To: design team
Subject: kick-off, uncrewed survey vessel

Our coastal survey crews spend weeks sounding the same shallow approaches. We want an uncrewed survey vessel that does this alone in open coastal water. We expect to build four a year. Small yards along the coast must be able to repair it.

**Work**
- Survey at 5 knots for a week without refuelling, and run at 8 knots for half an hour to clear shipping.
- Carry 600 kg of customer equipment, up to 0.9 m long and 1.1 m wide, with its centre up to 500 mm above the deck.
- Right itself from any heel, light or with that load lashed down. Nobody is aboard to help.
- Carry a multibeam sonar that clamps on a 76 mm tube. Allow 40 kg and 900 N of drag. It works with its transducers at least 400 mm below the hull plating, and comes up for passage.
- Lower a water profiler, 92 mm across, to 100 m and recover it. Allow 50 kg on the line.
- Carry the radar at least 2 m above the water when fully laden. Masthead gear must come down for transport.

**Limits**
- At most 9 m long and 3 m wide over everything.
- Draught at most 1.2 m, fully laden.
- Dry mass at most 5 t, for the yard cranes.
- Towing pull of 15 kN at the bow.

**Safety**
- Anyone aboard in harbour must be able to stop every drive by hand, and one broken contact must not defeat the stop.
- Fuel hoses to ISO 7840.
- An engine-room fire must shut off air and fuel without an operator.

**Cost**
Works cost at most €400,000 a boat, without the customer's survey instruments. At four a year there is little to spread tooling over.

Materials, layout, processes and suppliers are open.

**Design reasoning**

**1. What governs: upside down with 600 kg on deck**

The hardest case is a capsize with the payload aboard. Its lashings then carry 1.5 × 5,900 = 8,850 N. The other large loads are 15 kN of tow, 9.4 kN of propeller thrust and 5.5 kN of wash on the rudder.

**2. One hull with a heavy keel and a sealed house**

A catamaran gives more deck, but it is also stable upside down. An inflatable righting bag works once and then needs service. I choose a monohull with a high sealed house forward and sealed wings beside an open bay. Inverted, it floats high on these volumes and is unstable.

A box keel holds 1,270 kg of steel shot in resin, about 223 litres at 5.7 kg a litre. It lies between z 10 and 360, measured from the underside of the skeg. Lead would lie lower, but it costs more and is harder to handle safely. The resin runs through four 80 mm holes in the keel bar, so the ballast stays put upside down.

**3. Welded plate, because four boats don't pay for a mould**

The cost limit rules out a moulded hull. Steel at 4 mm would weigh about twice as much as 5 to 6 mm aluminium, which would break the 5 t limit. The shell is 5052-H32: 6 mm bottom, 5 mm topsides and 4 mm house. Frames stand every 550 mm. Each shell plate curves one way at most, so it can be cut flat and rolled where needed.

**4. A small diesel for the week, a battery for the sprint**

A week at only 4 kW takes 672 kWh, sixteen times the 42 kWh battery, so batteries alone lose. A diesel sized for 8 knots would idle all week.

A 15 kW charging set and the battery therefore feed a 60 kW motor. Two built-in tanks hold about 540 litres each. At full output and 0.3 l/kWh, 1,080 / 4.5 = 240 hours. At full motor power, with a tenth for losses and electronics, the battery lasts 42 × 0.8 / (66 − 15) = 0.66 hours.

**5. One shaft behind the skeg**

Twin drives would double the seals and shafts. One 450 mm propeller turns behind the skeg, its tips about 50 mm above the skeg's underside.

- **Torque:** the motor gives 380 N·m, 570 at peak. The coupling is rated at 630.
- **Shaft:** 40 mm stainless, with about 33 mm left under the fore end of the propeller key. 16 × 570,000 / (π × 33³) = 81 N/mm².
- **Thrust:** 9.4 kN on a 12 kN unit. Resin chocks take up weld distortion at this unit and at both stern bearings.

**6. Steering that holds in the propeller wash**

The rudder is balanced. With the wash force at the blade's middle, 68 mm behind the stock, it needs 5,500 × 0.068 = 374 N·m. The ram's lever shrinks from 177 mm to 142 mm at full helm, which still gives 4,000 × 0.142 = 568 N·m.

The 50 mm stock bends at the lower bush: 5,500 × 285 / 12,270 = 128 N/mm². Stops at 37 degrees lie beyond the 35 degrees of travel.

**7. Two wells instead of gear over the side**

A pole over the side would catch quays and add width. Two 457 mm moon pools go through the hull, sonar to port and winch to starboard.

- **Sonar:** a self-locking screw moves the pole 500 mm between two guides. Weight and guide friction need about 1.2 kN of the 2 kN available. With the pole down, drag bends it by 900 × 745 / 18,590 = 36 N/mm². The head sees past the keel to about 70 degrees from straight down.
- **Winch:** 50 kg on the outer layer needs 490 × 0.165 = 81 N·m of 116. A level wind lays the 10 mm cable.

**8. A mast that folds aft**

A 100 mm square tube stands between two cheeks that reach down to the roof. With its lower bolt out, its plugs drawn, and its two wire stays and the day-shape staff freed, it swings aft about the upper bolt.

**9. Stops, fire and cable runs**

Each of two stop buttons has two contacts on separate channels. Either channel drops the traction, deck drives and diesel. The heat detector stops the diesel and fans, and shuts the sprung air flaps and fuel valves. Power cables run mainly to starboard and signals to port, through glands in the bulkheads. The sonar cable moves in an energy chain of 75 mm bend radius.

**How it is made**

- Shell, frames and brackets: laser-cut plate, rolled, folded or tapped where needed.
- Pipes, mast and rails: sawn or bent 6061-T6.
- Rudder, guide rods and winch drum: stainless 316, because they run wet.
- Rudder bushes, rod bushes and pole guides: turned acetal.
- Bellmouth: spun.
- Bought: motor, diesel, batteries, ram, gearmotors, sensors, hatches and fender.

**Order of assembly and service**

1. Set up the keel, slot in frames and girders, weld in beds and tubes.
2. Plate the bottom, close the keel box, pour the ballast.
3. Add pools, topsides, deck, house and plinth.
4. Chock the stern bearings and thrust unit in line, then fit shaft, motor and rudder.
5. Lower the machinery through the 800 × 600 hatches, then fit fender, lift, winch and the dressed mast.

The traction batteries leave by the fore hatch and the diesel by the roof hatch. The lower sonar guide is adjusted from below, on the slip.

**Check against the brief**

- **Self-righting:** to be tested. The estimated lever is positive at every heel, but only about 1.5 mm at 175 degrees in the worst laden case. A load 200 mm too high would defeat it, so the 500 mm limit is strict. So would a centre of gravity of the whole boat 1.5 / sin 5° = 17 mm above the estimate. Weighing and inclining must settle that before release, and the keel must take more ballast if the lever is gone. A laden rollover from a crane must prove it.
- **Week at 5 knots:** to be tested. Fuel lasts ten days at full generator output.
- **8 knots for half an hour:** speed to be tested. The battery gives 0.66 hours.
- **Length and width:** met, 8.0 m of 9 m over the stern eyes and 2.62 m of 3 m over the fender.
- **Draught:** estimated at 1.07 m laden. To be tested at launch.
- **Dry mass:** estimated at 4.06 t, under 5 t but over my own budget of 3.6 t. To be weighed.
- **Payload:** space met, 1.29 m between the lashing rails for 1.1 m and 0.99 m from the winch drum to the steering hatch for 0.9 m. Carrying 600 kg, upright and capsized, is to be tested.
- **Sonar:** depth met, transducer centre about 450 mm below the plating against 400 mm. Load met, with about 1.2 kN of the lift's 2 kN and 36 N/mm² in a pole that yields at about 205. Raised, the head's outboard end still stands about 30 mm below the plating. Pole and guide tube must each be that much shorter to bring it flush, which leaves about 420 mm of depth.
- **Profiler:** depth, pull and width met, 120 m of cable out for 100 m, 50 kg within the winch's rating, and 92 mm through a bellmouth of 244 mm. Recovery is to be tested, as the cable bends by about 11 degrees over 30 mm rollers at each end of the level wind's travel. The cable's maker must allow that bend, or the rollers must be larger.
- **Radar:** met, its shelf is 2.29 m above the estimated laden waterline, against 2 m.
- **Masthead gear down for transport:** to be tested. The mast folds about a bolt 184.5 mm above the plinth. A foot sawn level with the plinth would reach 184.4 mm from that bolt, with almost no clearance as it swings. The foot is therefore sawn 5 mm shorter and reaches 179.6 mm, which leaves about 5 mm.
- **Tow:** to be tested. The bow post sees only 15,000 × 66 / 57,300 = 17 N/mm². It presses on the foredeck with about 22.7 kN. Over the post's 100 mm width the 4 mm plate alone would take 57 N/mm², a thin margin against the roughly 65 that welded 5052 keeps. A 6 mm doubler, 160 mm square, is therefore welded to the foredeck round the post. It brings this down to 22,700 / (100 × 10) = 23 N/mm², and the plate at its edge takes 22,700 / (160 × 4) = 35 N/mm².
- **Hand stop:** missed. It cuts propulsion, diesel, lift and winch, but pumps, fans, radar and camera stay live. Lift and winch hang on two contactors in series and the diesel on two run relays in series, as a single contact that welds shut would keep them running. The junction box's maker must show the same for propulsion, or a second contactor must go in series there. Whether the steering ram, on its own 12 V converter, stops too is to be tested. Two contactors in series, which either channel drops, must cut the feeds of the ram, cooling pumps, fans, radar and camera. How to part these feeds has to be worked out first: cooling pumps and fans share the service box with three bilge pumps, and radar and camera share the mast feeder with navigation lights. The buyer must say whether the bilge pumps, which keep the boat afloat, may stay live.
- **Fire shut-off:** provided, but the air flaps and their housings are glass-filled nylon, which melts at about 220 °C. They must become metal, or the extinguisher must be shown to put the fire out first. To be tested.
- **Fuel hoses:** met, specified to ISO 7840 A1.
- **Works cost:** not costed. Plate without moulds, steel-shot ballast and bought drives serve it. Yard hours and suppliers' prices must be added up against the €400,000 before release.
- **Repair by small yards:** not shown. Plate that curves one way can be cut out and replaced wherever aluminium is MIG-welded, so the buyer must say which yards do that.

**Rest of the stop circuit: not yet drawn**

The model that follows still lacks the contactors for ram, cooling pumps, fans, radar and camera. They hold up the boat's release.

design.py (build123d, millimetres) builds the pieces and their assembly, and ends with product, the parts list, where each made piece names the folder of its shop programs. Its other words: bodies: what moves as one, the first standing still; joins: how the copies of a body hold; joints: a tree, each at 0 in the pose drawn; stops: copies that meet at the end of a range; loops: pins that close a linkage; couples: gears, screws, belts and cables; cables: drawn only; order: each copy with the way it comes from, and how far; show: about six seconds of the product at work; carries: the load of its use; yearly: how many are made in a year; spec: the ratings, loads, sizes and flows of such a product; drives: what moves each axis; tools: tool points with their payload; balances: it walks, flies, swims or balances; unit: two parts of one bought reducer or screw. Part 1 of 7:

FILE: design.py
"""8.0: self-righting, diesel-electric uncrewed survey vessel in welded aluminium.

x runs aft from the fender's nose, y to starboard, z up from the underside of the skeg. The waterline lies at z = 900.
"""

import math
from collections import namedtuple
from functools import cache

from build123d import *


# ---------------------------------------------------------------- hull lines, to the inside of the plating
TRANSOM_X = 7895
SHEER_Z, SHEER_ANGLE = 1725, 1.2  # top of the deck at the nose, and its fall aft
SHOULDER_X, RUN_ANGLE = 4000, 4  # the rolled bow ends here, and the sides run on straight
TOPSIDE_HALF, TOPSIDE_RADIUS, TOPSIDE_RAKE, TOPSIDE_FLARE = 940, 11150, 14.5, 4.5
HOUSE_HALF, HOUSE_RADIUS, TUMBLEHOME = 928, 12000, 8.5
KEEL_Z, DEADRISE = 445, 13
FOREFOOT_X, FOREFOOT_RADIUS = 2300, 6000
ROCKER_X, ROCKER_RADIUS, ROCKER_ANGLE = 4700, 20000, 3.5

# ---------------------------------------------------------------- plate
BOTTOM_T, TOPSIDE_T, DECK_T, HOUSE_T, FRAME_T, GIRDER_T, KEEL_T = 6, 5, 5, 4, 5, 6, 10
PANEL_T, BED_T, HEAVY_T = 10, 10, 15
GAP = 0.1  # fit-up of the welded seams
SLOT_ROOM, POOL_ROOM = 1.5, 3  # for the stock's tolerance: a plate or pipe lies against one side of its slot or hole, and the bead fills the other
FOLD_R = 6  # inside radius on the brake
STEM_BUTT_X, BOTTOM_BUTT_X, TOPSIDE_BUTT_X, HOUSE_BUTT_X = 1725, 3925, 4475, 4205  # plate comes in lengths of 6 m; the butts are ground flush
RUDDER_DOUBLER, INLET_DOUBLER_D, PIPE_ROOM = (220, 120), 140, 3  # on the bottom, round the pipes that pierce it

# ---------------------------------------------------------------- house, in profile
NOSE_X, NOSE_Z, FOREDECK_ANGLE = 150, 1797, 8.4
FRONT_FOOT_X, ROOF_X, ROOF_Z, ROOF_END_X = 2972, 3424, 2664, 4930
PLINTH_X, PLINTH_Z = (4415, 4490, 4840, 4922), 2888  # fore foot, fore edge, aft edge, aft foot
WING_KNUCKLE = (7215, 2250)
BAY_HALF = 750
LOUVRE, LOUVRE_PITCH, LOUVRE_Y, LOUVRES = (150, 36), 90, 480, 5  # air slots in the plinth's aft face, each side

# ---------------------------------------------------------------- framing
FIRST_FRAME_X, FRAME_PITCH, FRAME_WEB, FRAME_CORNER = 900, 550, 90, 60
FRAME_X = {n: FIRST_FRAME_X + FRAME_PITCH * (n - 1) for n in range(1, 14)}
BULKHEADS, UNDER_HATCH, WING_FRAMES = (1, 5, 7, 12), (4, 6, 8, 13), (9, 10, 11, 12)
FORE_FLOOR_Z, MID_FLOOR_Z, AFT_FLOOR_Z = 730, 850, 1080
KEEL_INSIDE, KEEL_OUTSIDE, STEM_INSIDE = 50, 18, 90
SKEG_X = (3400, 3950, 7100)  # root, toe and heel
BOX_X, BOX_HALF, BOX_RADIUS, BOX_TAPER = 5320, 198, 1800, 13  # the ballast keel's shoulder, from which it tapers aft
BALLAST_KG, BALLAST_Z, BALLAST_KEY_D, BALLAST_KEY_X, BALLAST_KEY_Z = 1270, 360, 80, (4400, 4800, 5200, 5600), 127.5  # 222 litres; so much rights the boat with its payload
PAYLOAD_N, PAYLOAD_H = 5900, 500  # 600 kg, lashed down with its centre at most so high over the deck
POUR_AT, POUR_D, POUR_COVER_D = ((4440, 100), (4930, 100), (5420, 65)), 80, 110  # on each side of the keel bar: the mix is poured and rodded through one, and vents through the others
GIRDER_Y, GIRDER_LAP, LIGHTENING_D, LIMBER_D = 250, 100, 140, 30
STRINGER_W, BOTTOM_STRINGER_Y, KNEE = 60, 770, 200
UPPER_STRINGER, LOWER_STRINGER, HOUSE_STRINGER = -360, -600, 350  # from the deck
SHELF_W = 120
TANK_Y, TANK_LAP_Z = 450, 720
HATCH, HATCH_RIM, HATCH_CORNER, HATCH_SCREWS, HATCH_EDGE = (800, 600), 45, 60, (4, 3), 15
GASKET_W, GASKET_T, SQUEEZED_T = 16, 6, 4  # closed-cell foam, squeezed by a third
HATCH_LIP, LID_LAP, LID_T, LID_OPEN, HINGE_X, HINGE_D, HINGE_PIN = 20, 8, 12, 100, 235, 16, 8  # of the hatches as sold
FORE_HATCH_X, ROOF_HATCH_X, MOTOR_HATCH_X, STEERING_HATCH_X = 2430, 3820, 4850, 7385
POOL_X, POOL_Y, POOL_D, POOL_WALL, POOL_TOP_Z = 5578, 500, 457, 6, 1690  # 18 inch pipe
POOL_FLANGE, POOL_BOLTS = 490, 410
BELL_THROAT, BELL_R, BELL_RIM, BELL_T, BELL_TURN = 244, 100, 480, 4, 30  # the bellmouth under the winch; it curves so many degrees past its throat
DUCT_D, DUCT_WALL, DUCT_REACH, DUCT_HOLE, DRAIN_D, AIR_Y, CABLE_DUCT_Y = 160, 3, 345, 140, 12, 540, -280
COAMING_H, HAND_HOLE, HAND_HOLE_X, HAND_HOLE_Y, WELL_HOLE = 100, (160, 240), 4790, (250, 570), 70  # in the roof under the plinth, which drains through them into the bay
PAD, PAD_PITCH = (160, 50), 120

# ---------------------------------------------------------------- fittings
FENDER_H, FENDER_W, FENDER_WALL, FENDER_SEAT, FENDER_BORE = 175, 100, 25, 20, 28
FENDER_ENDS = {"nose": (0, 1040), "bow": (1040, 2735), "side": (2735, TRANSOM_X + FRAME_T + 1)}
FENDER_ROWS, FENDER_LAST_X = ((230, 380, 3), (1405, 427, 4), (3120, 435, 11)), 7820  # first bolt, pitch and number in each length
NOSE_BOLT_X, NOSE_BOLT_GRIP = 60, 104  # its washers are sunk in the outer walls, and it draws the mitre shut
Washer = namedtuple("Washer", "bore d thickness")
BOSS_D, BOSS_T, WASHER = 60, 12, Washer(8.4, 24, 2)  # the bosses lie on the plating, so that no screw pierces it
BOW_EYES, EYE_D = ((298, 1262), (323, 1194)), 38
BOW_EYE_LOBE = ((345, 1370), (252, 1280), (292, 1152), (440, 1120))
STERN_EYE, STERN_EYE_Y, STERN_EYE_Z = (100, 180), 900, 985
POST_X, POST_W, POST_WALL, POST_TOP_Z, POST_PIN, POST_PIN_Z = 500, 100, 5, 2092, (24, 240), 1975
POST_DOUBLER = (160, 6)  # side and thickness; it lies on the foredeck
RAIL_D, RAIL_WALL, RAIL_R = 32, 3, 100
FORE_RAIL = ((847, 212, 0), (960, 240, 160), (1900, 510, 140), (2720, 672, 140), (2890, 692, 0))  # x, y, height over the deck
STANCHION_D, STANCHION_TOP_X, STANCHION_FOOT = 25, 1800, (1965, 525)
ROOF_RAIL, ROOF_RAIL_H, ROOF_RAIL_AT = (0, 150, 715, 895), 148, (3478, 660)
LUG, LUG_HOLE, FORE_LUG_AT, AFT_LUG_AT = (100, 80), 36, (2342, 525), (6711, 940)
LUG_T, LUG_TAIL, BRACE_TOE = 20, 150, 80  # the tail passes through the skin to a web, and a brace leads from it to the next frame
CLEAT, CLEAT_LEG, CLEAT_AT = (220, 45, 20), 36, ((3812, 1712), (7426, 1618))
CLEAT_LEG_X, FORE_KNEE, AFT_KNEE, LUG_WEB_Y = 44, (90, 130), (390, 130), 380  # what lies behind cleats and lugs
OUTLET_D, EXHAUST_D, STUB_WALL, STUB_L, OUTLET_DROP = 32, 50, 3, 90, 250
EXHAUST_X, SCUPPER_X, AFT_OUTLET_X = 3927, 4335, 6650
FORE_OUTLET_X, VENT_OUTLET_X, ENGINE_OUTLET_X, STEERING_OUTLET_X = 1720, 1880, 3380, 7200  # to starboard
SCUPPER_REACH, OUTLET_VALVE_L = 255, 70
SEA_INLET, SEA_INLET_TOP_Z, INLET_D, INLET_WALL = (3230, 480), 1080, 60, 15  # the standpipe ends above the loaded waterline, and bears 2,200 N on the seacock
FILLER_AT, TANK_LID_X, TANK_LID_HOLE = (4450, 600), (4620, 4900), 159  # a lid on each side of the baffle
COCK_BOSS, PICKUP_D = (44, 20), 16
ANODE_X, ANODE_Z, ANODE_PITCH = (6300, 6520, 6740, 6960), 180, 140
LASHING_X, LASHING_Y, LASHING_L, LASHING_H = FRAME_X[10] - 15, 650, 1135, 60  # a rail on each side of the bay, over frames 10 to 12
LASHING_HOLE, LASHING_HOLE_Z, LASHING_PITCH, LASHING_HOLES = 24, 32, 110, 10  # for shackle pins of 16
STOP_X, STOP_Z, STOP_BOX = 7300, 1880, (76, 76, 56)  # a stop button on each bay wall
CONDUIT_AT, CONDUIT_D, CONDUIT_WALL, CONDUIT_L, CONDUIT_THREAD = (STOP_X - 5, BAY_HALF - BED_T - STOP_BOX[2] / 2), 35, 6, 225, 14  # its cable rises to it in this
CONDUIT_HOLE = 17  # in the deck, for a grommet

# ---------------------------------------------------------------- mast
MAST_X, MAST_RAKE, MAST_W, MAST_WALL, MAST_T = 4572, 14, 100, 4, 6
MAST_BOLTS, CHEEK = (70, 190), (180, 235)  # along the mast; foot and height of the tabernacle
MAST_FOOT = 5  # the mast is sawn so much short of the plinth, and clears it as it swings aft about its upper bolt
SLEEVE_D, SLEEVE_WALL = 25, 4  # the bolts clamp through these
MAST_ENTRY_Z, MAST_ENTRY_D, MAST_EXIT_D, MAST_BOX_Z, MAST_BOX = 3165, 44, 25, 4035, (150, 120, 80)
MAST_EXITS = ((3290, -1), (3740, -1), (3900, 1), (4020, -1))  # for the radar's, the gimbal's and the junction box's cable and the aerial leads: height, fore or aft
RADAR_X, RADAR_Z, RADAR_D, RADAR_H, RADAR_BOLTS = 4375, 3355, 510, 220, (140, 170)
LIDAR_X, LIDAR_Z = 4605, 3605
GIMBAL_X, GIMBAL_Z, GIMBAL_D, GIMBAL_H, GIMBAL_BASE_H, GIMBAL_BALL, GIMBAL_BOLTS = 4612, 3845, 222, 350, 110, 184, (100, 100)
PLATFORM_Z, SPREADER_HALF = 4325, 480
PLATFORM = ((4550, 55), (4850, 150), (4915, SPREADER_HALF), (5090, SPREADER_HALF), (5110, 170), (5360, 130))
RADAR_SHELF, LIDAR_SHELF, GIMBAL_SHELF = (4230, 4900, 250), (4520, 4985, 150), (4495, 4925, 230)  # from, to, width
STRUT_D, STRUT_X = 40, 4270
LIGHT_POLE_AT, LIGHT_POLE_D, LIGHT_POLE_Z, BRACE_FOOT, BRACE_D = (4995, -150), 18, 5330, (4800, -95), 11
FORE_CAMERA_X, AFT_CAMERA_AT, HORN_AT, SIDE_CAMERA_AT = 4608, (4840, -48), (4850, 48), (4765, 705)
MASTHEAD_AT, STERN_LIGHT_X, SIDE_LIGHT_AT, FLOODLIGHT_AT = (4763, 30), 4940, (4530, 680), (5060, 370)
WEATHER_AT, RADIO_AT, WHIP_AT, IRIDIUM_AT, GNSS_AT = (5000, 80), (4955, -405), (4955, 405), (4965, -250), (3627, 550)
ROD_ANTENNA_AT, ROD_ANTENNA_L = (5000, -200), 560  # it hangs under the platform
TERMINAL_X, TERMINAL, TERMINAL_BOLTS = 5270, (380, 440, 36), (120, 180)
STAFF_TOP, STAFF_FOOT, STAFF_D, THIN_WALL = (5005, -445), (4742, -497), 16, 2
STAFF_PIN_H, STAFF_EYE, STAFF_HOLE, STAFF_SHOE = 76, 14, 7, (38, 10, 25)  # the pin over the plinth, and the staff's end under it; the foot's width, ear and floor
SHAPE_Z, BALL_D, DIAMOND, SPACER_L = 3718, 204, (180, 290), 36
STAY_TOP, STAY_FOOT, STAY_D = (4922, 168), (4505, 138), 8
MAST_PLUGS, PLUG_H, WHIP_L = [(4800, y) for y in (-255, -300, -345, -390)], 60, 930
CABLE_HOLE, GROMMET_LIP = 30, 3
STUD, GLAND, FINE_PITCH = 20, 25, 1.5  # threads of the sensors' hollow studs and of the cable glands

# ---------------------------------------------------------------- shaft line; s runs forward along it from the propeller
PROPELLER_X, PROPELLER_Z, SHAFT_ANGLE = 7250, 275, 9
PROPELLER_D, PROPELLER_PITCH, BLADES, HUB_D, HUB_L = 450, 400, 4, 84, 120
SHAFT_D, SHAFT_TAPER, SHAFT_END_S, SHAFT_THREAD = 40, 16, 2370, 24  # taper to SAE J755
KEY, PROPELLER_KEY = (63, 12, 8), (90, 10, 8)  # DIN 6885 A, sunk 5
TUBE_D, TUBE_BORE, TUBE_S, STERN_BEARING_D, WATER_PLAY = 70, 60, (100, 2040), 54, 0.25  # the bearings are chocked in line, with 3 mm of resin round them
STERN_BEARING_SPAN = 1400  # short enough that the shaft doesn't whirl
SEAL_S, THRUST_S, MOTOR_S, COUPLING_S = 2110, 2230, 2470, (2296, 2450)
MOTOR_D, MOTOR_L, MOTOR_SPIGOT, MOTOR_BOLTS = 300, 400, 180, 152  # IEC flange FT215
Bearing = namedtuple("Bearing", "side hub_d bolts hole flange hub_h middle bore seat length short width rim grub key end")
THRUST_SIDE, THRUST_BOLTS, THRUST_FLANGE_T, THRUST_BODY, THRUST_SLEEVE = 130, 102, 16, (108, 62), (62, 68)  # diameters and lengths
TAPER_ROLLERS = (90, 8, 54)  # two bearings 30210: outside, from and to
UCF206 = Bearing(108, 80, 83, 12, 14, 31, 18, 30, 62, 38.1, 15.9, 19, 39.7, 6, 3, 5)
BALL_R, RACE_DEPTH = 4.8, 1.6
Circlip = namedtuple("Circlip", "groove slot thickness lug back gap")
SHAFT_CIRCLIP, BUSH_CIRCLIP = Circlip(37.5, 1.85, 1.75, 6, 4.4, 5.6), Circlip(33, 1.6, 1.5, 5.6, 3.9, 5)  # DIN 471 40 and 35
M6_WASHER, M12_WASHER, M16_WASHER = Washer(6.4, 18, 1.6), Washer(13, 24, 2.5), Washer(17, 30, 3)  # ISO 7093, ISO 7089
THRUST_T, ALIGN = 20, 2  # bearing and motor can be shifted this far to line up with the shaft
CHOCK_T, CHOCK_BORE = 12, 70  # resin between the thrust bearing and its plate takes up the tilt that welding leaves
HOSE_TAIL, BILGE_TAIL, VENT_TAIL = 10, 25, 6  # for coolant hose 10 x 16, bilge hose 25 x 32 and vent hose 6 x 10

# ---------------------------------------------------------------- steering
RUDDER_X, RUDDER_ANGLE, STOCK_D, STOCK_FOOT_D, STOCK_SQUARE, STOCK_Z = 7620, 35, 50, 55, 38, (370, 554, 1164)  # foot, collar, head
STOCK_NECK_D, STOCK_LEAD_IN, STOP_ANGLE = 46, 7, 37  # the neck passes the seals freely, and a cone to DIN 3760 leads their lips on; the stops lie beyond the ram's stroke
BLADE = ((-95, 535), (230, 550), (205, 70), (-70, 70))
RUDDER_TUBE_D, RUDDER_TUBE_BORE, RUDDER_TUBE_Z = 90, 66, (560, 1120)  # it ends above the loaded waterline
Bush = namedtuple("Bush", "bore seat length flange_d flange_t press")  # press: so much over its seat
RUDDER_BUSH, LIP_SEAL_T = Bush(50.4, 72, 50, 86, 5, 0.1), 8  # seat for lip seals 50 x 72 x 8; the bore leaves room to swell
TILLER, TILLER_W, TILLER_T, TILLER_HUB = 177, 50, 40, 90
RAM_L, RAM_OFFSET, RAM_EYE_T, STOP_D, STOP_REACH = 592, 161, 19, 50, 120
RAM_PIN, PIN_SHOULDER, PIN_SUNK, PIN_THREAD = 16, 40, 20, 18  # ISO 7379; half of the shoulder stands in a counterbore

# ---------------------------------------------------------------- sonar lift and winch, from the top of their moon pool
LIFT_STROKE, LIFT_BASE_T, LIFT_PLATE_T, CARRIAGE_Z, CARRIAGE_T = 500, 20, 12, 540, 20
ROD_D, ROD_X, SCREW_Y, SCREW_D, SCREW_LEAD, NUT_D, NUT_BOLTS = 25, 150, 110, 24, 5, 36, 52
POLE_D, POLE_WALL, POLE_FOOT_Z, LIFT_MOTOR_BOLTS = 76, 5, -925, (110, 56)
SONAR_SCREW_Z, SONAR_FLAT = 35, 49  # two screws through the clamp and the pole's wall
POLE_GUIDE, ROD_BUSH, FOOT_BUSH = Bush(76.4, 90, 50, 136, 20, 0), Bush(25.3, 35, 28, 45, 5, 0.08), Bush(16.06, 18, 16, 24, 1, 0)
GUIDE_TUBE_D, GUIDE_TUBE_WALL, GUIDE_TUBE_L, GUIDE_BOLTS, GUIDE_PLAY, LIFT_CABLE_HOLE = 100, 4, 780, (82, 82), 1, 60  # a guide at each end takes the sonar's drag
ARM_REACH, ARM_W, JACK_L = 195, 36, 45  # four jack screws brace the lower guide against the pool's wall
LIMIT_AT, LIMIT_L, LIMIT_GAP = (-100, -25), 55, 4  # inductive switches
CHAIN_W, CHAIN_H, CHAIN_PITCH, CHAIN_LINKS, CHAIN_R = 36, 24, 30, 17, 75  # the energy chain of the sonar's cable stands with its bend uppermost
CHAIN_Y, CHAIN_MOVING_Z, CHAIN_FIXED_Z, CHAIN_FLOOR, CHAIN_BOLTS = -32, 650, 400, 3, 18  # its moving leg, and the last pin at each end
TROUGH_W, TROUGH_WALL, TROUGH_L, TROUGH_HOLE, TROUGH_HOLE_AT, CHAIN_TAB_T = 50, 5, 660, 25, (20, 70), 6  # a channel guides its fixed leg
DRUM_X, DRUM_Z, DRUM_D, DRUM_W, DRUM_FLANGE_D, DRUM_T, WOUND_D, WIRE_D = 165, 340, 200, 214, 400, 5, 340, 10  # seven layers of 21 turns
WINCH_CHEEK_Y, WINCH_SHAFT, WINCH_SHAFT_BORE, WINCH_KEY, WINCH_MOTOR_BOLTS = 150, (-262, 220), 14, (50, 8, 7), (160, 90)  # DIN 6885 A 8 x 7 x 50
WINCH_SPACER, WINCH_COLLAR = (35, 2), (54, 15)  # diameter and wall; diameter and width
CABLE_OUT, PROFILER_Z, DRUM_WALL = 120000, -282, 4  # six turns stay on the drum
FAIRLEAD_Z, WIND_SCREW_Z, ROLLER_Z, WIND_BLOCK, WIND_PLAY = (60, 200), 150, 100, (50, 80, 190), 0.5  # the level wind
ROLLER_D, ROLLER_L, ROLLER_AXLE, ROLLER_GAP, WIND_MOTOR_BOLTS = 30, 85, 12, 11, (96, 42)
WIND_BUSH = Bush(20.06, 25, 12, 32, 2, 0)
DOCK, DOCK_POST_X, BUFFER, BUFFER_BOLTS = (360, 190), 150, (30, 20), (100, 100)
FUNNEL_FLANGE, FUNNEL_D, FUNNEL_L, FUNNEL_THROAT, FUNNEL_SOCKET, HOME_Z = (170, 12), 116, 160, 40, 84, -100
PROFILER_D, PROFILER_SHOULDER = 80, ((14, -70), (40, -110))

# ---------------------------------------------------------------- machinery and electrics
BATTERY, BATTERY_X, BATTERY_PITCH, BATTERIES, BATTERY_BOLTS = (160, 500, 420), 2110, 175, 6, 536
GENERATOR_X, GENERATOR, GENERATOR_BOLTS = 3820, (520, 720, 600), (470, 660)
PANEL, PANEL_Z = (1120, 800), 1730
CASE_LIP, CASE_FOOT_T, SOCKET = 14, 4, (22, 16)  # feet and sockets of the cased units
Case = namedtuple("Case", "length width height sockets fins rows", defaults=(0, 1))
WAYS = ("converter plus", "converter minus", "backup plus", "backup minus", "pump", "switch", "control", "avoidance", "survey", "radio",
        "services", "payload", "drives plus", "drives minus", "gnss", "iridium", "mast", "supply", "relays", "drives")  # the distributor's sockets
JUNCTION, CONVERTER, BACKUP = Case(380, 280, 130, 8), Case(220, 150, 70, 4, 9), Case(260, 170, 130, 2)
DISTRIBUTOR, COMPUTER, SWITCH = Case(380, 150, 90, len(WAYS), 0, 2), Case(200, 150, 80, 6, 8), Case(260, 110, 50, 10)
RADIO, GNSS_RECEIVER, MODEM, MAST_FEEDER = Case(160, 110, 60, 4), Case(160, 80, 50, 4), Case(130, 80, 45, 3), Case(160, 100, 50, 5)
MOTION_SENSOR, GAS_DETECTOR = Case(90, 90, 70, 1), Case(90, 90, 50, 1)
INVERTER, ENCLOSURE, SERVICE_BOX = Case(380, 240, 110, 10), Case(620, 400, 120, 12), Case(440, 240, 70, 16)
STARTER, COOLER = Case(240, 170, 190, 2), Case(240, 150, 220, 7)
HEADER_AT, HEADER, BLEED_Y = (200, 1800), (96, 220, 90), 100  # the coolant's header tank is the highest point of its loop, and the inverter vents into it
DETECTOR_Z, DETECTOR = 2450, (90, 80, 40)  # the engine room's heat detector, under the roof
BOARD, BOARD_T, BOARD_CORNER, STANDOFF_H = (190, 110), 1.6, 3, 10
BOARD_HOLES = [(x, y) for x in (-90, -30, 30, 90) for y in (-50, 50)]
BOARD_EDGES = {1: ("supply", "port stop", "starboard stop", "fire", "can"), -1: ("contactor", "drives", "engine", "flaps", "relays")}
BOARD_SOCKETS = {name: (x, edge) for edge, row in BOARD_EDGES.items() for name, x in zip(row, (-74, -47, -13, 14, 60))}  # along, and on which edge
BOARD_CASE, BOARD_FLOOR, BOARD_WALL, BOARD_LID_T, BOARD_LID_BOLTS, BOARD_GLAND = Case(220, 180, 52, 0), 8, 4, 8, (202, 162), 16

UP = (Align.CENTER, Align.CENTER, Align.MIN)
DOWN = (Align.CENTER, Align.CENTER, Align.MAX)
SIDES = (-1, 1)  # port, starboard
CLEARANCE = {3: 3.4, 4: 4.5, 5: 5.5, 6: 6.6, 8: 9, 10: 11, 12: 13.5, 16: 17.5}


# ================================================================ the lines
def tan(angle):
    return math.tan(math.radians(angle))


def sin(angle):
    return math.sin(math.radians(angle))


def cos(angle):
    return math.cos(math.radians(angle))


def sheer(x):
    return SHEER_Z - x * tan(SHEER_ANGLE)


def foredeck(x):
    return NOSE_Z + (x - NOSE_X) * tan(FOREDECK_ANGLE)


def roof(x):
    return ROOF_Z - (x - ROOF_X) * tan(SHEER_ANGLE)


def mast_x(z):
    return MAST_X + (z - PLINTH_Z) * tan(MAST_RAKE)


def sloping(x, z, angle):
    """A plane on the centre line that rises aft by that angle."""
    return Plane((x, 0, z), x_dir=(cos(angle), 0, sin(angle)), z_dir=(-sin(angle), 0, cos(angle)))


PROFILE = [(NOSE_X - 100, foredeck(NOSE_X - 100)), (FRONT_FOOT_X, foredeck(FRONT_FOOT_X)), (ROOF_X, ROOF_Z),
           (ROOF_END_X, roof(ROOF_END_X)), WING_KNUCKLE, (TRANSOM_X, sheer(TRANSOM_X) + HOUSE_T * sin(45) + GAP)]
PLINTH = [(PLINTH_X[0], roof(PLINTH_X[0]) + 1.2), (PLINTH_X[1], PLINTH_Z), (PLINTH_X[2], PLINTH_Z), (PLINTH_X[3], roof(PLINTH_X[3]) + 1.4)]  # its square edges stand on their inner corners
WING_ANGLE = math.degrees(math.atan2(roof(ROOF_END_X) - WING_KNUCKLE[1], WING_KNUCKLE[0] - ROOF_END_X))
DECK = sloping(0, SHEER_Z, -SHEER_ANGLE)
FOREDECK = sloping(NOSE_X, NOSE_Z, FOREDECK_ANGLE)
SHAFT = Plane((PROPELLER_X, 0, PROPELLER_Z), x_dir=(0, -1, 0), z_dir=(-cos(SHAFT_ANGLE), 0, sin(SHAFT_ANGLE)))  # its y points up
MAST = sloping(MAST_X, PLINTH_Z, -MAST_RAKE)


def house_top(x):
    (x0, z0), (x1, z1) = next(pair for pair in zip(PROFILE, PROFILE[1:]) if x <= pair[1][0])
    return z0 + (z1 - z0) * (x - x0) / (x1 - x0)


# Each shell plate of the port side is rolled about one axis, the z of its plane: an arc forward, then a straight run, then the rocker if it has one.
class Skin:
    def __init__(self, plane, radius, run=9000):
        self.plane, self.radius, self.run = plane, radius, run


def side_skin(half, axis, radius):
    axis, run = Vector(axis).normalized(), Vector(1, -tan(RUN_ANGLE), -tan(SHEER_ANGLE))
    return Skin(Plane((SHOULDER_X, -half, sheer(SHOULDER_X)), x_dir=run - axis * run.dot(axis), z_dir=axis), radius)


TOPSIDE = side_skin(TOPSIDE_HALF, (-tan(TOPSIDE_RAKE), -tan(TOPSIDE_FLARE), 1), TOPSIDE_RADIUS)
HOUSE = side_skin(HOUSE_HALF, (0, tan(TUMBLEHOME), 1), HOUSE_RADIUS)
BOTTOM = Skin(Plane((FOREFOOT_X, 0, KEEL_Z), x_dir=(1, 0, 0), z_dir=(0, -cos(DEADRISE), sin(DEADRISE))), FOREFOOT_RADIUS, ROCKER_X - FOREFOOT_X)
KEEL_BOX = Skin(Plane((BOX_X, -BOX_HALF, 0), x_dir=(cos(BOX_TAPER), sin(BOX_TAPER), 0), z_dir=(0, 0, 1)), BOX_RADIUS)


def depth(skin, point):
    """How far a point lies inside a skin."""
    away = point - skin.plane.origin
    u, v = away.dot(skin.plane.x_dir), away.dot(skin.plane.y_dir)
    if u < 0:
        return skin.radius - math.hypot(u, skin.radius - v)
    if u < skin.run:
        return v
    u, v = u - skin.run, ROCKER_RADIUS - v
    return ROCKER_RADIUS - (math.hypot(u, v) if u < v * tan(ROCKER_ANGLE) else u * sin(ROCKER_ANGLE) + v * cos(ROCKER_ANGLE))


def meet(skin, start, way, inset=GAP):
    """Where a line comes to that depth inside a skin."""
    point, way = Vector(start), Vector(way)
    for _ in range(4):
        here = depth(skin, point)
        point += way * ((inset - here) / (depth(skin, point + way) - here))
    return point


def half_breadth(skin, x, z, inset=GAP):
    return -meet(skin, (x, 0, z), (0, 1, 0), inset).Y


def bottom_z(x, y, inset=GAP):
    return meet(BOTTOM, (x, -abs(y), KEEL_Z), (0, 0, 1), inset).Z


def on_skin(skin, x, z, side=-1):
    """The place on the inside of a side plate, with z pointing outboard and x aft."""
    point, out = outboard(skin, meet(skin, (x, 0, z), (0, 1, 0), 0), side)
    return facing(point, out, Vector(1, 0, 0) - out * out.X)


def under_bottom(x, y, side):
    """The place in the middle of a doubler under the bottom plate."""
    point, out = outboard(BOTTOM, meet(BOTTOM, (x, -y, KEEL_Z), (0, 0, 1), -1.5 * BOTTOM_T - GAP / 2), side)
    return facing(point, out, out.cross(Vector(0, 1, 0)))


def outboard(skin, point, side):
    """A point of a port plate, or its like to starboard, and the way out through the plate there."""
    out = Vector(*(depth(skin, point - step) - depth(skin, point + step) for step in (Vector(1, 0, 0), Vector(0, 1, 0), Vector(0, 0, 1))))
    return Vector(point.X, -side * point.Y, point.Z), Vector(out.X, -side * out.Y, out.Z).normalized()


def skin_line(skin, inset=0):
    with BuildLine() as line:
        JernArc((0, inset), (-1, 0), skin.radius - inset, -45 if skin is KEEL_BOX else -35)
        Line((0, inset), (skin.run, inset))
        if skin is BOTTOM:
            rocker = JernArc((skin.run, inset), (1, 0), ROCKER_RADIUS - inset, ROCKER_ANGLE)
            Line(rocker @ 1, rocker @ 1 + rocker % 1 * 3000)
    return line.wire()


@cache
def within(skin, inset=GAP):
    """All that lies so deep inside a skin, or deeper."""
    line = skin_line(skin, inset)
    fore, *_, aft = (Vector(v) for v in line.vertices().sort_by(Axis.X))
    with BuildPart() as room:
        with BuildSketch(skin.plane):
            with BuildLine():
                add(line)
                Polyline(fore, (fore.X, 3000), (aft.X, 3000), aft)
            make_face()
        extrude(amount=2500, both=True)
    return room.part


@cache
def between_sides():
    return within(HOUSE) & mirror_of(within(HOUSE))


def mirror_of(part):
    return part.mirror(Plane.XZ)


def across(points, y0, y1, rounded=()):
    """A profile in x and z, drawn across from y0 to y1; the corners listed have the brake's outside radius."""
    with BuildPart() as prism:
        with BuildSketch(Plane.XZ.offset(-y1)) as profile:
            Polygon(*points, align=None)
            if rounded:
                fillet([profile.vertices().sort_by_distance((*corner, 0))[0] for corner in rounded], FOLD_R + HOUSE_T)
        extrude(amount=y1 - y0, dir=(0, -1, 0))
    return prism.part


def rolled(skin, bounds, thickness):
    """The part of a skin that lies within bounds, plated outward with square edges."""
    sheet = Shell.extrude(skin.plane.offset(-2400) * skin_line(skin), skin.plane.z_dir * 4800)
    return plated(sheet, bounds, thickness, skin.plane.origin + skin.plane.y_dir * -5000)


def strake(skin, bounds, thickness, butt, aft):
    """The rolled plate forward of a butt, or the one aft of it."""
    x0, x1 = (butt + GAP / 2, 2 * TRANSOM_X) if aft else (-TRANSOM_X, butt - GAP / 2)
    return rolled(skin, bounds & across([(x0, 0), (x1, 0), (x1, PLATFORM_Z), (x0, PLATFORM_Z)], -2 * TOPSIDE_HALF, 0), thickness)


def folded(points, bounds):
    """House plate with its outside on a profile in x and z, trimmed to bounds with square edges."""
    with BuildLine() as line:
        FilletPolyline(*[(x, -1500, z) for x, z in points], radius=FOLD_R + HOUSE_T)
    return plated(Shell.extrude(line.wire(), (0, 3000, 0)), bounds, HOUSE_T, Vector(PLINTH_X[2] - 150, 0, KEEL_Z))


def plated(sheet, bounds, thickness, toward):
    shell = Shell([face for whole in sheet.faces() if (cut := whole & bounds) for face in cut.faces()])
    widest = shell.faces().filter_by(GeomType.PLANE).sort_by(SortBy.AREA)[-1]
    return Solid.thicken(shell, math.copysign(thickness, widest.normal_at().dot(toward - widest.center())))


def under_plate(points):
    """The corners of a profile, moved in by the house plate and the fit-up."""
    ways = [(Vector(b) - Vector(a)).normalized() for a, b in zip(points, points[1:])]
    down = [Vector(way.Y, -way.X) for way in (ways[0], *ways, ways[-1])]
    return [tuple(Vector(p) + (a + b) * ((HOUSE_T + GAP) / (1 + a.dot(b))))[:2] for p, a, b in zip(points, down, down[1:])]


def flat(plane, *points):
    """Points in space as the corners of a sketch on a plane."""
    return [tuple(plane.to_local_coords(Vector(p)))[:2] for p in points]


def both_sides(half):
    """A symmetric outline from the points of its right half."""
    return [*half, *[(-u, v) for u, v in reversed(half) if u]]


def both_beams(half):
    """The same in plan, from the points to starboard."""
    return [*half, *[(u, -v) for u, v in reversed(half) if v]]


def outline(points, mode=Mode.ADD):
    """A polygon in the open sketch, whichever way round its points run."""
    area = sum(a[0] * b[1] - b[0] * a[1] for a, b in zip(points, [*points[1:], points[0]]))
    return Polygon(*(points if area > 0 else points[::-1]), align=None, mode=mode)


def rounded(points, radius):
    with BuildSketch() as shape:
        outline(points)
        fillet(shape.vertices(), radius)
    return shape.sketch


def holes(places, d):
    with Locations(*places):
        Circle(d / 2, mode=Mode.SUBTRACT)


def notch(u0, u1, v0, v1):
    outline([(u0, v0), (u1, v0), (u1, v1), (u0, v1)], Mode.SUBTRACT)


def grid(size, at=(0, 0)):
    return [(at[0] + a * size[0] / 2, at[1] + b * size[1] / 2) for a in SIDES for b in SIDES]


def pair(at):
    return [(at[0], side * at[1]) for side in SIDES]


def steps(start, end, count):
    return [start + (end - start) * k / count for k in range(count + 1)]


def facing(point, normal, x_dir):
    return Location(Plane(point, x_dir=x_dir, z_dir=normal))


def athwart(x):
    """Places a flat piece across the boat, from x aft."""
    return Location(Plane.YZ.offset(x))


def fore_aft(y, thickness):
    """Places a flat piece upright along the boat, centred on y."""
    return Location(Plane.XZ.offset(-y - thickness / 2))


def on_shaft(s):
    return Location(SHAFT.offset(s))


def shaft_z(x):
    return PROPELLER_Z + (PROPELLER_X - x) * tan(SHAFT_ANGLE)


def fore_face(n, y, z, off=0):
    return facing((FRAME_X[n] - off, y, z), (-1, 0, 0), (0, -1, 0))


def aft_face(n, y, z, off=0):
    return facing((FRAME_X[n] + FRAME_T + off, y, z), (1, 0, 0), (0, 1, 0))


def line_of(start, end):
    """The place and length of a straight member between two points."""
    way = Vector(end) - Vector(start)
    return Location(Plane(start, z_dir=way)), way.length


FLIP = Rot(180, 0, 0)
QUARTER = Rot(0, 0, 90)

# ---------------------------------------------------------------- openings that several pieces share
FORE_HATCH = Location(sloping(FORE_HATCH_X, foredeck(FORE_HATCH_X), FOREDECK_ANGLE))
ROOF_HATCH = Location(sloping(ROOF_HATCH_X, roof(ROOF_HATCH_X), -SHEER_ANGLE)) * QUARTER
DECK_HATCHES = [Location(sloping(x, sheer(x), -SHEER_ANGLE)) for x in (MOTOR_HATCH_X, STEERING_HATCH_X)]
HATCHES = [FORE_HATCH, ROOF_HATCH, *DECK_HATCHES]
FENDER_X = [*[first + pitch * k for first, pitch, count in FENDER_ROWS for k in range(count)], FENDER_LAST_X]
FENDER_BOLTS = len(FENDER_X)
FENDER_SPOTS = {side: [on_skin(TOPSIDE, x, sheer(x) - FENDER_H / 2, side) for x in FENDER_X] for side in SIDES}
OUTLETS = [(AFT_OUTLET_X, -1), (FORE_OUTLET_X, 1), (ENGINE_OUTLET_X, 1), (STEERING_OUTLET_X, 1), (VENT_OUTLET_X, 1)]  # four bilge pumps and the batteries' vent
DUCT_X = FRAME_X[7] + FRAME_T + DUCT_REACH
DUCT_Z = roof(DUCT_X) - HOUSE_T - DUCT_REACH
DUCT_Y = (-AIR_Y, AIR_Y, CABLE_DUCT_Y)
POWER_Y, TUNNEL_Y, MIDDLE_Y = 640, 370, 200  # power runs to starboard and signals to port: beside the generator, between the tanks, between the pools
GLANDS = {  # bulkhead, y, z
    "generator": (5, POWER_Y, 1460), "plus": (5, POWER_Y, 1300), "minus": (5, POWER_Y, 1220), "steering": (5, POWER_Y, 1380), "services": (5, POWER_Y, 1540),
    "payload": (5, POWER_Y, 1800), "can": (5, -POWER_Y, 1300), "sensors": (5, -POWER_Y, 1540), "survey": (5, -POWER_Y, 1800),
    "alarms": (5, -POWER_Y, 1880), "port stop": (5, -POWER_Y, 1220), "starboard stop": (5, -POWER_Y, 1140), "radar": (5, -POWER_Y, 1960), "gimbal": (5, -POWER_Y, 2040), "mast": (5, -POWER_Y, 2120),
    "drives plus": (5, POWER_Y, 1880), "drives minus": (5, POWER_Y, 1960), "engine": (5, -POWER_Y, 1460), "aerials": (5, -POWER_Y, 1720),
    "port gnss": (5, -POWER_Y, 2200), "starboard gnss": (5, POWER_Y, 2200),
    "plus aft": (7, TUNNEL_Y, 1300), "minus aft": (7, TUNNEL_Y, 1220), "steering aft": (7, TUNNEL_Y, 1380), "pump aft": (7, TUNNEL_Y, 1460), "can aft": (7, -TUNNEL_Y, 1300),
    "coolant out": (7, TUNNEL_Y, 1140), "coolant back": (7, TUNNEL_Y, 1060), "flush": (7, TUNNEL_Y, 980),
    **{name: (7, *at) for name, at in zip(("mast aft", "radar aft", "gimbal aft", "plinth"), [(CABLE_DUCT_Y + dy, DUCT_Z + dz) for dz in (-30, 30) for dy in (-28, 28)])},
    "payload aft": (7, POWER_Y, 1800), "survey aft": (7, -POWER_Y, 1800), "port stop aft": (7, -TUNNEL_Y, 1220), "starboard stop aft": (7, -TUNNEL_Y, 1140), "bleed": (7, BLEED_Y, 1460),
    "drives plus aft": (7, POWER_Y, 1880), "drives minus aft": (7, POWER_Y, 1960), "aerials aft": (7, CABLE_DUCT_Y, DUCT_Z + 78), "stern pump": (7, TUNNEL_Y, 1540),
    "ram power": (12, MIDDLE_Y, 1380), "ram can": (12, -MIDDLE_Y, 1380), "stern pump aft": (12, MIDDLE_Y - 80, 1380),
    "port stop stern": (12, 80 - MIDDLE_Y, 1460), "starboard stop stern": (12, MIDDLE_Y - 80, 1460)}
FOURFOLD_GLANDS = ("plinth", "aerials", "aerials aft", "alarms")
FUEL_COCKS = [(side * y, z) for y, z in ((560, 830), (520, 1500)) for side in SIDES]  # a feed with a solenoid valve and a return with a cock for each tank
FUEL_SENDERS = [(side * 680, 680) for side in SIDES]


def outlet_place(x, side):
    return on_skin(TOPSIDE, x, sheer(x) - OUTLET_DROP, side)


def scupper_corners(side):
    """Down from the bay's fore corner, through the tank and square out through the topside."""
    mouth = outlet_place(SCUPPER_X, side)
    knee = (mouth * Pos(0, 0, -SCUPPER_REACH)).position
    return [knee - DECK.z_dir * DECK.to_local_coords(knee).Z, knee, (mouth * Pos(0, 0, TOPSIDE_T + 2)).position]


def hatch_opening(place):
    with BuildSketch(Plane(place)) as opening:
        RectangleRounded(*HATCH, HATCH_CORNER)
    extrude(opening.sketch, amount=2 * DECK_T, both=True, mode=Mode.SUBTRACT)


def pierce(places, d):
    """Holes square to a plate, at places on it."""
    with Locations(*places):
        Cylinder(d / 2, 4 * DECK_T, mode=Mode.SUBTRACT)


# ================================================================ hull: keel and framing
def stem_x(z, inset=0):
    return meet(TOPSIDE, (FIRST_FRAME_X / 2, -KEEL_T / 2, z), (1, 0, 0), inset).X


@cache
def keel_profile():
    """Stem, keel and skeg as one outline, parted at the stem's butt and by the ways of the stern tube and the rudder tube."""
    z = KEEL_Z
    for _ in range(4):
        z = bottom_z(stem_x(z), 0, 0)
    x, top, end = stem_x(z), sheer(NOSE_X + STEM_INSIDE) - DECK_T - GAP, TRANSOM_X - GAP

    def run(x0, x1, rise):
        return [(at, bottom_z(at, 0, 0) + rise) for at in steps(x0, x1, 6)]

    fore_out, fore_in = run(x, FOREFOOT_X, -KEEL_OUTSIDE), run(x + STEM_INSIDE, FOREFOOT_X, KEEL_INSIDE)
    rocker = run(ROCKER_X, ROCKER_X + ROCKER_RADIUS * sin(ROCKER_ANGLE), KEEL_INSIDE)
    root, toe, heel = SKEG_X
    with BuildSketch() as profile:
        with BuildLine():
            Spline(*fore_out)
            Polyline(fore_out[-1], (root, KEEL_Z - KEEL_OUTSIDE), (toe, 0), (heel, 0), (heel, bottom_z(heel, 0) - 80),
                     (heel + 60, bottom_z(heel + 60, 0) - KEEL_OUTSIDE), (end, bottom_z(end, 0) - KEEL_OUTSIDE), (end, bottom_z(end, 0, 0) + KEEL_INSIDE), rocker[-1])
            Spline(*rocker)
            Line(rocker[0], fore_in[-1])
            Spline(*fore_in)
            Polyline(fore_in[0], (stem_x(top) + STEM_INSIDE, top), (stem_x(top) - KEEL_OUTSIDE, top), (x - KEEL_OUTSIDE, z), fore_out[0])
        make_face()
        add(rounded(BOW_EYE_LOBE, 25))
        holes(BOW_EYES, EYE_D)
        notch(STEM_BUTT_X - GAP / 2, STEM_BUTT_X + GAP / 2, 0, AFT_FLOOR_Z)
        with Locations(Location((PROPELLER_X, PROPELLER_Z), -SHAFT_ANGLE)):
            Rectangle(2 * TUBE_S[1], TUBE_D + 2 * GAP, mode=Mode.SUBTRACT)
        notch(RUDDER_X - RUDDER_TUBE_D / 2 - GAP, RUDDER_X + RUDDER_TUBE_D / 2 + GAP, 0, AFT_FLOOR_Z)
    return profile.faces().sort_by(Axis.X)


def make_stem():
    with BuildPart() as stem:
        extrude(keel_profile()[0], amount=KEEL_T, dir=(0, 0, 1))
    return stem.part


BALLAST_KEYS = [(x, BALLAST_KEY_Z) for x in BALLAST_KEY_X]


def make_keel():
    with BuildPart() as keel:
        with BuildSketch():
            add(keel_profile()[1])
            holes([(x + end * ANODE_PITCH / 2, ANODE_Z) for x in ANODE_X for end in SIDES], 8)
            holes(BALLAST_KEYS, BALLAST_KEY_D)
        extrude(amount=KEEL_T, dir=(0, 0, 1))
    return keel.part


def make_deadwood():
    with BuildPart() as deadwood:
        with BuildSketch():
            add(keel_profile()[2])
            notch(0, FRAME_X[10] + FRAME_PITCH / 2, 0, AFT_FLOOR_Z)
        extrude(amount=KEEL_T, dir=(0, 0, 1))
    return deadwood.part


def make_keel_end():
    with BuildPart() as end:
        extrude(keel_profile()[3], amount=KEEL_T, dir=(0, 0, 1))
    return end.part


def floor_z(n):
    return FORE_FLOOR_Z if n <= 7 else MID_FLOOR_Z if n <= 12 else AFT_FLOOR_Z

def section(x, inset, floor=None):
    """Half of the hull's section that a plate from x aft can fill: keel (or floor), chine and sheer."""
    def low(y):
        return floor or max(bottom_z(at, y, inset) for at in (x, x + FRAME_T))

    y, top = 0, sheer(x + FRAME_T) - DECK_T - inset
    for _ in range(4):
        y = half_breadth(TOPSIDE, x, low(y), inset)
    return [(0, low(0)), (y, low(y)), (half_breadth(TOPSIDE, x, top, inset), top)]


def house_section(x, inset):
    """The same above the deck: the foot and the head of the house side."""
    top = min(house_top(at) for at in (x, x + FRAME_T)) - HOUSE_T / cos(45 if FRONT_FOOT_X < x < ROOF_X else FOREDECK_ANGLE) - inset
    return [(half_breadth(HOUSE, x, z, inset), z) for z in (sheer(x) + GAP, top)]


def stringer_notch(skin, x, height, side):
    low, high = (sheer(at) + height / cos(SHEER_ANGLE) for at in (x + FRAME_T, x))
    inner = half_breadth(skin, x, high) - STRINGER_W - 1
    notch(side * inner, side * (inner + 2 * STRINGER_W), low - GAP, high + FRAME_T + SLOT_ROOM)


def frame(n):
    """Frame or bulkhead n. Those forward of the bay run up into the house; the longitudinals slot in from outside."""
    x = FRAME_X[n]
    ring = n <= 7
    with BuildPart() as plate:
        with BuildSketch():
            with BuildLine():
                keel, chine, *upper = section(x, 0) + (house_section(x, 0) if ring else [])
                middle = (chine[1] + upper[0][1]) / 2
                Line(keel, chine)
                if x < SHOULDER_X:  # the rolled bow is slightly round in section
                    ThreePointArc(chine, (half_breadth(TOPSIDE, x, middle, 0), middle), upper[0])
                else:
                    Line(chine, upper[0])
                Polyline(*upper, (0, upper[-1][1]))
                mirror(about=Plane.YZ)
            make_face()
            if n in (8, 9):  # baffle and end of the wing tanks
                tunnel, top = TANK_Y - (GAP if n == 8 else FRAME_WEB / 3), sheer(x) + (FRAME_WEB * 2 if n == 8 else -FRAME_WEB)
                add(rounded(both_sides([(tunnel, floor_z(n)), (tunnel, top)]), FRAME_CORNER if n == 9 else 2), mode=Mode.SUBTRACT)
            elif n not in BULKHEADS:
                _, low, high = section(x, FRAME_WEB, floor_z(n))
                waist = (half_breadth(TOPSIDE, x, sheer(x), SHELF_W + 30), sheer(x))
                add(rounded(both_sides([low, waist, house_section(x, FRAME_WEB)[1]] if ring else [low, high]), FRAME_CORNER), mode=Mode.SUBTRACT)
                if n in UNDER_HATCH:
                    half = HATCH[n != 6] / 2 + 5
                    notch(-half, half, sheer(x) - 2 * FRAME_WEB, PLINTH_Z)
            notch(-KEEL_T / 2 - GAP / 2, KEEL_T / 2 + SLOT_ROOM, 0, max(bottom_z(at, 0) for at in (x, x + FRAME_T)) + KEEL_INSIDE)
            for side in SIDES:
                if n > 1:
                    stringer_notch(TOPSIDE, x, UPPER_STRINGER, side)
                    stringer_notch(TOPSIDE, x, LOWER_STRINGER, side)
                if 4 < n <= 7:
                    stringer_notch(HOUSE, x, HOUSE_STRINGER, side)
                if ring:
                    notch(side * (half_breadth(TOPSIDE, x, sheer(x)) - SHELF_W - 1), side * 2 * HOUSE_HALF, sheer(x + FRAME_T) - DECK_T - GAP, sheer(x) + GAP)
                if n > 5:
                    notch(side * (GIRDER_Y - GIRDER_T / 2 - GAP), side * (GIRDER_Y + GIRDER_T / 2 + SLOT_ROOM), 0, bottom_z(x, GIRDER_Y) + GIRDER_LAP)
                if n > 7:
                    notch(side * (BOTTOM_STRINGER_Y - FRAME_T / 2 - GAP), side * (BOTTOM_STRINGER_Y + FRAME_T / 2 + SLOT_ROOM), 0, bottom_z(x + FRAME_T, BOTTOM_STRINGER_Y + FRAME_T / 2) + STRINGER_W + GAP)
                if n == 8:
                    notch(side * (TANK_Y - GAP - 2), side * (TANK_Y + FRAME_T + GAP), TANK_LAP_Z, SHEER_Z)
                    holes([(side * (TANK_Y + 200), z) for z in steps(MID_FLOOR_Z - 90, MID_FLOOR_Z + 590, 2)], LIGHTENING_D)
                    holes([(side * (TANK_Y + 50), bottom_z(x, TANK_Y + 50) + LIMBER_D)], LIMBER_D)
            if n not in BULKHEADS:  # limber holes
                y = 150 if n in (8, 10) else 70
                holes([(side * y, bottom_z(x, y) + LIMBER_D) for side in SIDES], LIMBER_D)
            if n == 8:  # the motor's cradle
                with Locations((0, shaft_z(x) + MOTOR_D / 2)):
                    RectangleRounded(MOTOR_D + 40, 2 * MOTOR_D + 16, MOTOR_D / 2, mode=Mode.SUBTRACT)
            if n in (9, 10):
                with Locations((0, shaft_z(x + FRAME_T / 2))):
                    SlotOverall(TUBE_D + 3, TUBE_D + 2 * GAP, rotation=90, mode=Mode.SUBTRACT)
            if n == 10:
                notch(-TUBE_D / 2, TUBE_D / 2, 0, shaft_z(x))
            if n == 7:
                holes([(side * AIR_Y, DUCT_Z) for side in SIDES], DUCT_HOLE)
                holes(FUEL_COCKS + FUEL_SENDERS, PICKUP_D)
            if glands := [(y, z) for bulkhead, y, z in GLANDS.values() if bulkhead == n]:
                holes(glands, GLAND)
        extrude(amount=FRAME_T, dir=(0, 0, 1))
    return plate.part


def make_frame_1():
    return frame(1)


def make_frame_2():
    return frame(2)


def make_frame_3():
    return frame(3)


def make_frame_4():
    return frame(4)


def make_frame_5():
    return frame(5)


def make_frame_6():
    return frame(6)


def make_frame_7():
    return frame(7)


def make_frame_8():
    return frame(8)


def make_frame_9():
    return frame(9)


def make_frame_10():
    return frame(10)


def make_frame_11():
    return frame(11)


def make_frame_12():
    return frame(12)


def make_frame_13():
    return frame(13)


def make_transom():
    with BuildPart() as transom:
        with BuildSketch():
            outline(both_sides(section(TRANSOM_X, 0)))
        extrude(amount=FRAME_T)
    return transom.part


def on_bottom(x0, x1, y, rise=0):
    """The line of the bottom under an upright plate whose outboard face is at y."""
    knuckles = (ROCKER_X, ROCKER_X + ROCKER_RADIUS * sin(ROCKER_ANGLE))
    stations = [x0, *[x for x in knuckles if x0 < x < x1], x1]
    for a, b in zip(stations, stations[1:]):
        points = [(x, bottom_z(x, y) + rise) for x in steps(a, b, 2)]
        if knuckles[0] <= a < knuckles[1]:
            ThreePointArc(*points)
        else:
            Line(points[0], points[2])
    return (x0, bottom_z(x0, y) + rise), (x1, bottom_z(x1, y) + rise)


def make_girder():
    x0, x1 = FRAME_X[5] + FRAME_T + GAP, TRANSOM_X - GAP
    with BuildPart() as girder:
        with BuildSketch():
            with BuildLine():
                fore, aft = on_bottom(x0, x1, GIRDER_Y + GIRDER_T / 2)
                Polyline(fore, (x0, FORE_FLOOR_Z), (FRAME_X[7], FORE_FLOOR_Z), (FRAME_X[7], MID_FLOOR_Z), (FRAME_X[12], MID_FLOOR_Z),
                         (FRAME_X[12], AFT_FLOOR_Z), (x1, AFT_FLOOR_Z), aft)
            make_face()
            for n in range(6, 14):
                notch(FRAME_X[n] - GAP, FRAME_X[n] + FRAME_T + SLOT_ROOM, bottom_z(FRAME_X[n], GIRDER_Y) + GIRDER_LAP - GAP, SHEER_Z)
            holes([(x, (bottom_z(x, GIRDER_Y) + MID_FLOOR_Z) / 2) for x in (FRAME_X[n] + FRAME_PITCH / 2 for n in (7, 9, 10, 11, 12))], LIGHTENING_D)
            holes([(x, bottom_z(x, GIRDER_Y) + LIMBER_D) for x in (FRAME_X[n] + 2 * LIMBER_D for n in range(5, 14))], LIMBER_D)
        extrude(amount=GIRDER_T, dir=(0, 0, 1))
    return girder.part


def make_bottom_stringer():
    with BuildPart() as stringer:
        with BuildSketch():
            with BuildLine():
                low, high = (on_bottom(FRAME_X[7] + FRAME_T + GAP, TRANSOM_X - GAP, BOTTOM_STRINGER_Y + FRAME_T / 2, rise) for rise in (0, STRINGER_W))
                Line(low[0], high[0])
                Line(low[1], high[1])
            make_face()
            x, z = low[0]
            outline([(x, z), (x + KNEE, z + STRINGER_W - 1), (x + 15, z + KNEE), (x, z + KNEE)])  # its knee on the bulkhead
        extrude(amount=FRAME_T, dir=(0, 0, 1))
    return stringer.part


def make_tank_wall():
    x0, x1 = FRAME_X[7] + FRAME_T + GAP, FRAME_X[9] - GAP
    with BuildPart() as wall:
        with BuildSketch():
            with BuildLine():
                fore, aft = on_bottom(x0, x1, TANK_Y + FRAME_T)
                Polyline(fore, (x0, sheer(x0) - DECK_T - GAP), (x1, sheer(x1) - DECK_T - GAP), aft)
            make_face()
            notch(FRAME_X[8] - GAP, FRAME_X[8] + FRAME_T + SLOT_ROOM, 0, TANK_LAP_Z + GAP)
        extrude(amount=FRAME_T, dir=(0, 0, 1))
    return wall.part


def side_line(skin, x0, x1, height, inset=GAP, inboard=0):
    """The line of a port side plate at a height over the deck, in the deck's plane."""
    def at(x):
        z = sheer(x) + height
        return flat(DECK, (x, inboard - half_breadth(skin, x, z, inset), z))[0]

    shoulder = min(SHOULDER_X + FRAME_PITCH / 2, x1)
    Spline(*[at(x) for x in steps(x0, shoulder, 16)])
    if x1 > shoulder:
        Line(at(shoulder), at(x1))
    return at(x0), at(x1)


def stringer(skin, height, x0, x1):
    with BuildPart() as bar:
        with BuildSketch():
            with BuildLine():
                outer, inner = (side_line(skin, x0, x1, height + FRAME_T * (skin is HOUSE), GAP, inboard) for inboard in (0, STRINGER_W))
                Line(outer[0], inner[0])
                Line(outer[1], inner[1])
            make_face()
        extrude(amount=FRAME_T, dir=(0, 0, 1))
    return bar.part


def make_upper_stringer():
    return stringer(TOPSIDE, UPPER_STRINGER, FRAME_X[1] + FRAME_T + GAP, TRANSOM_X - GAP)


def make_lower_stringer():
    return stringer(TOPSIDE, LOWER_STRINGER, FRAME_X[1] + FRAME_T + GAP, TRANSOM_X - GAP)


def make_house_stringer():
    return stringer(HOUSE, HOUSE_STRINGER, FRAME_X[4] + FRAME_T + GAP, FRAME_X[12] + FRAME_PITCH / 2)


def deck_level(height, side):
    """Places a flat piece parallel to the deck, its underside at that height; turned over, it serves to starboard."""
    return Location(DECK.offset(height)) if side < 0 else Location(DECK.offset(height + FRAME_T)) * FLIP


def wing_web(x):
    wall = BAY_HALF + HOUSE_T + GAP
    foot, head = house_section(x, GAP)
    with BuildPart() as web:
        with BuildSketch():
            outline([(wall, foot[1]), foot, head, (wall, head[1])])
            stringer_notch(HOUSE, x, HOUSE_STRINGER, 1)
            holes([((wall + foot[0]) / 2 - 10, foot[1] + HOUSE_STRINGER / 2)], LIGHTENING_D)
        extrude(amount=FRAME_T)
    return web.part


def make_wing_web_9():
    return wing_web(FRAME_X[9])


def make_wing_web_10():
    return wing_web(FRAME_X[10])


def make_wing_web_11():
    return wing_web(FRAME_X[11])


def make_wing_web_12():
    return wing_web(FRAME_X[12])


AFT_WEB_X, FORE_WEB_X = (x - LUG_T / 2 - FRAME_T for x, _ in (AFT_LUG_AT, FORE_LUG_AT))
FORE_KNEE_X, AFT_KNEE_X = ([x + leg * CLEAT_LEG_X - FRAME_T / 2 for leg in SIDES] for x, _ in CLEAT_AT)


def make_aft_lug_web():
    return wing_web(AFT_WEB_X)


def make_fore_lug_web():
    foot, head = house_section(FORE_WEB_X, 0)
    with BuildPart() as web:
        with BuildSketch():
            outline([(foot[0] - FRAME_WEB, foot[1]), foot, head, (LUG_WEB_Y, head[1]), (LUG_WEB_Y, head[1] - FRAME_WEB / 3)])
        extrude(amount=FRAME_T)
    return web.part
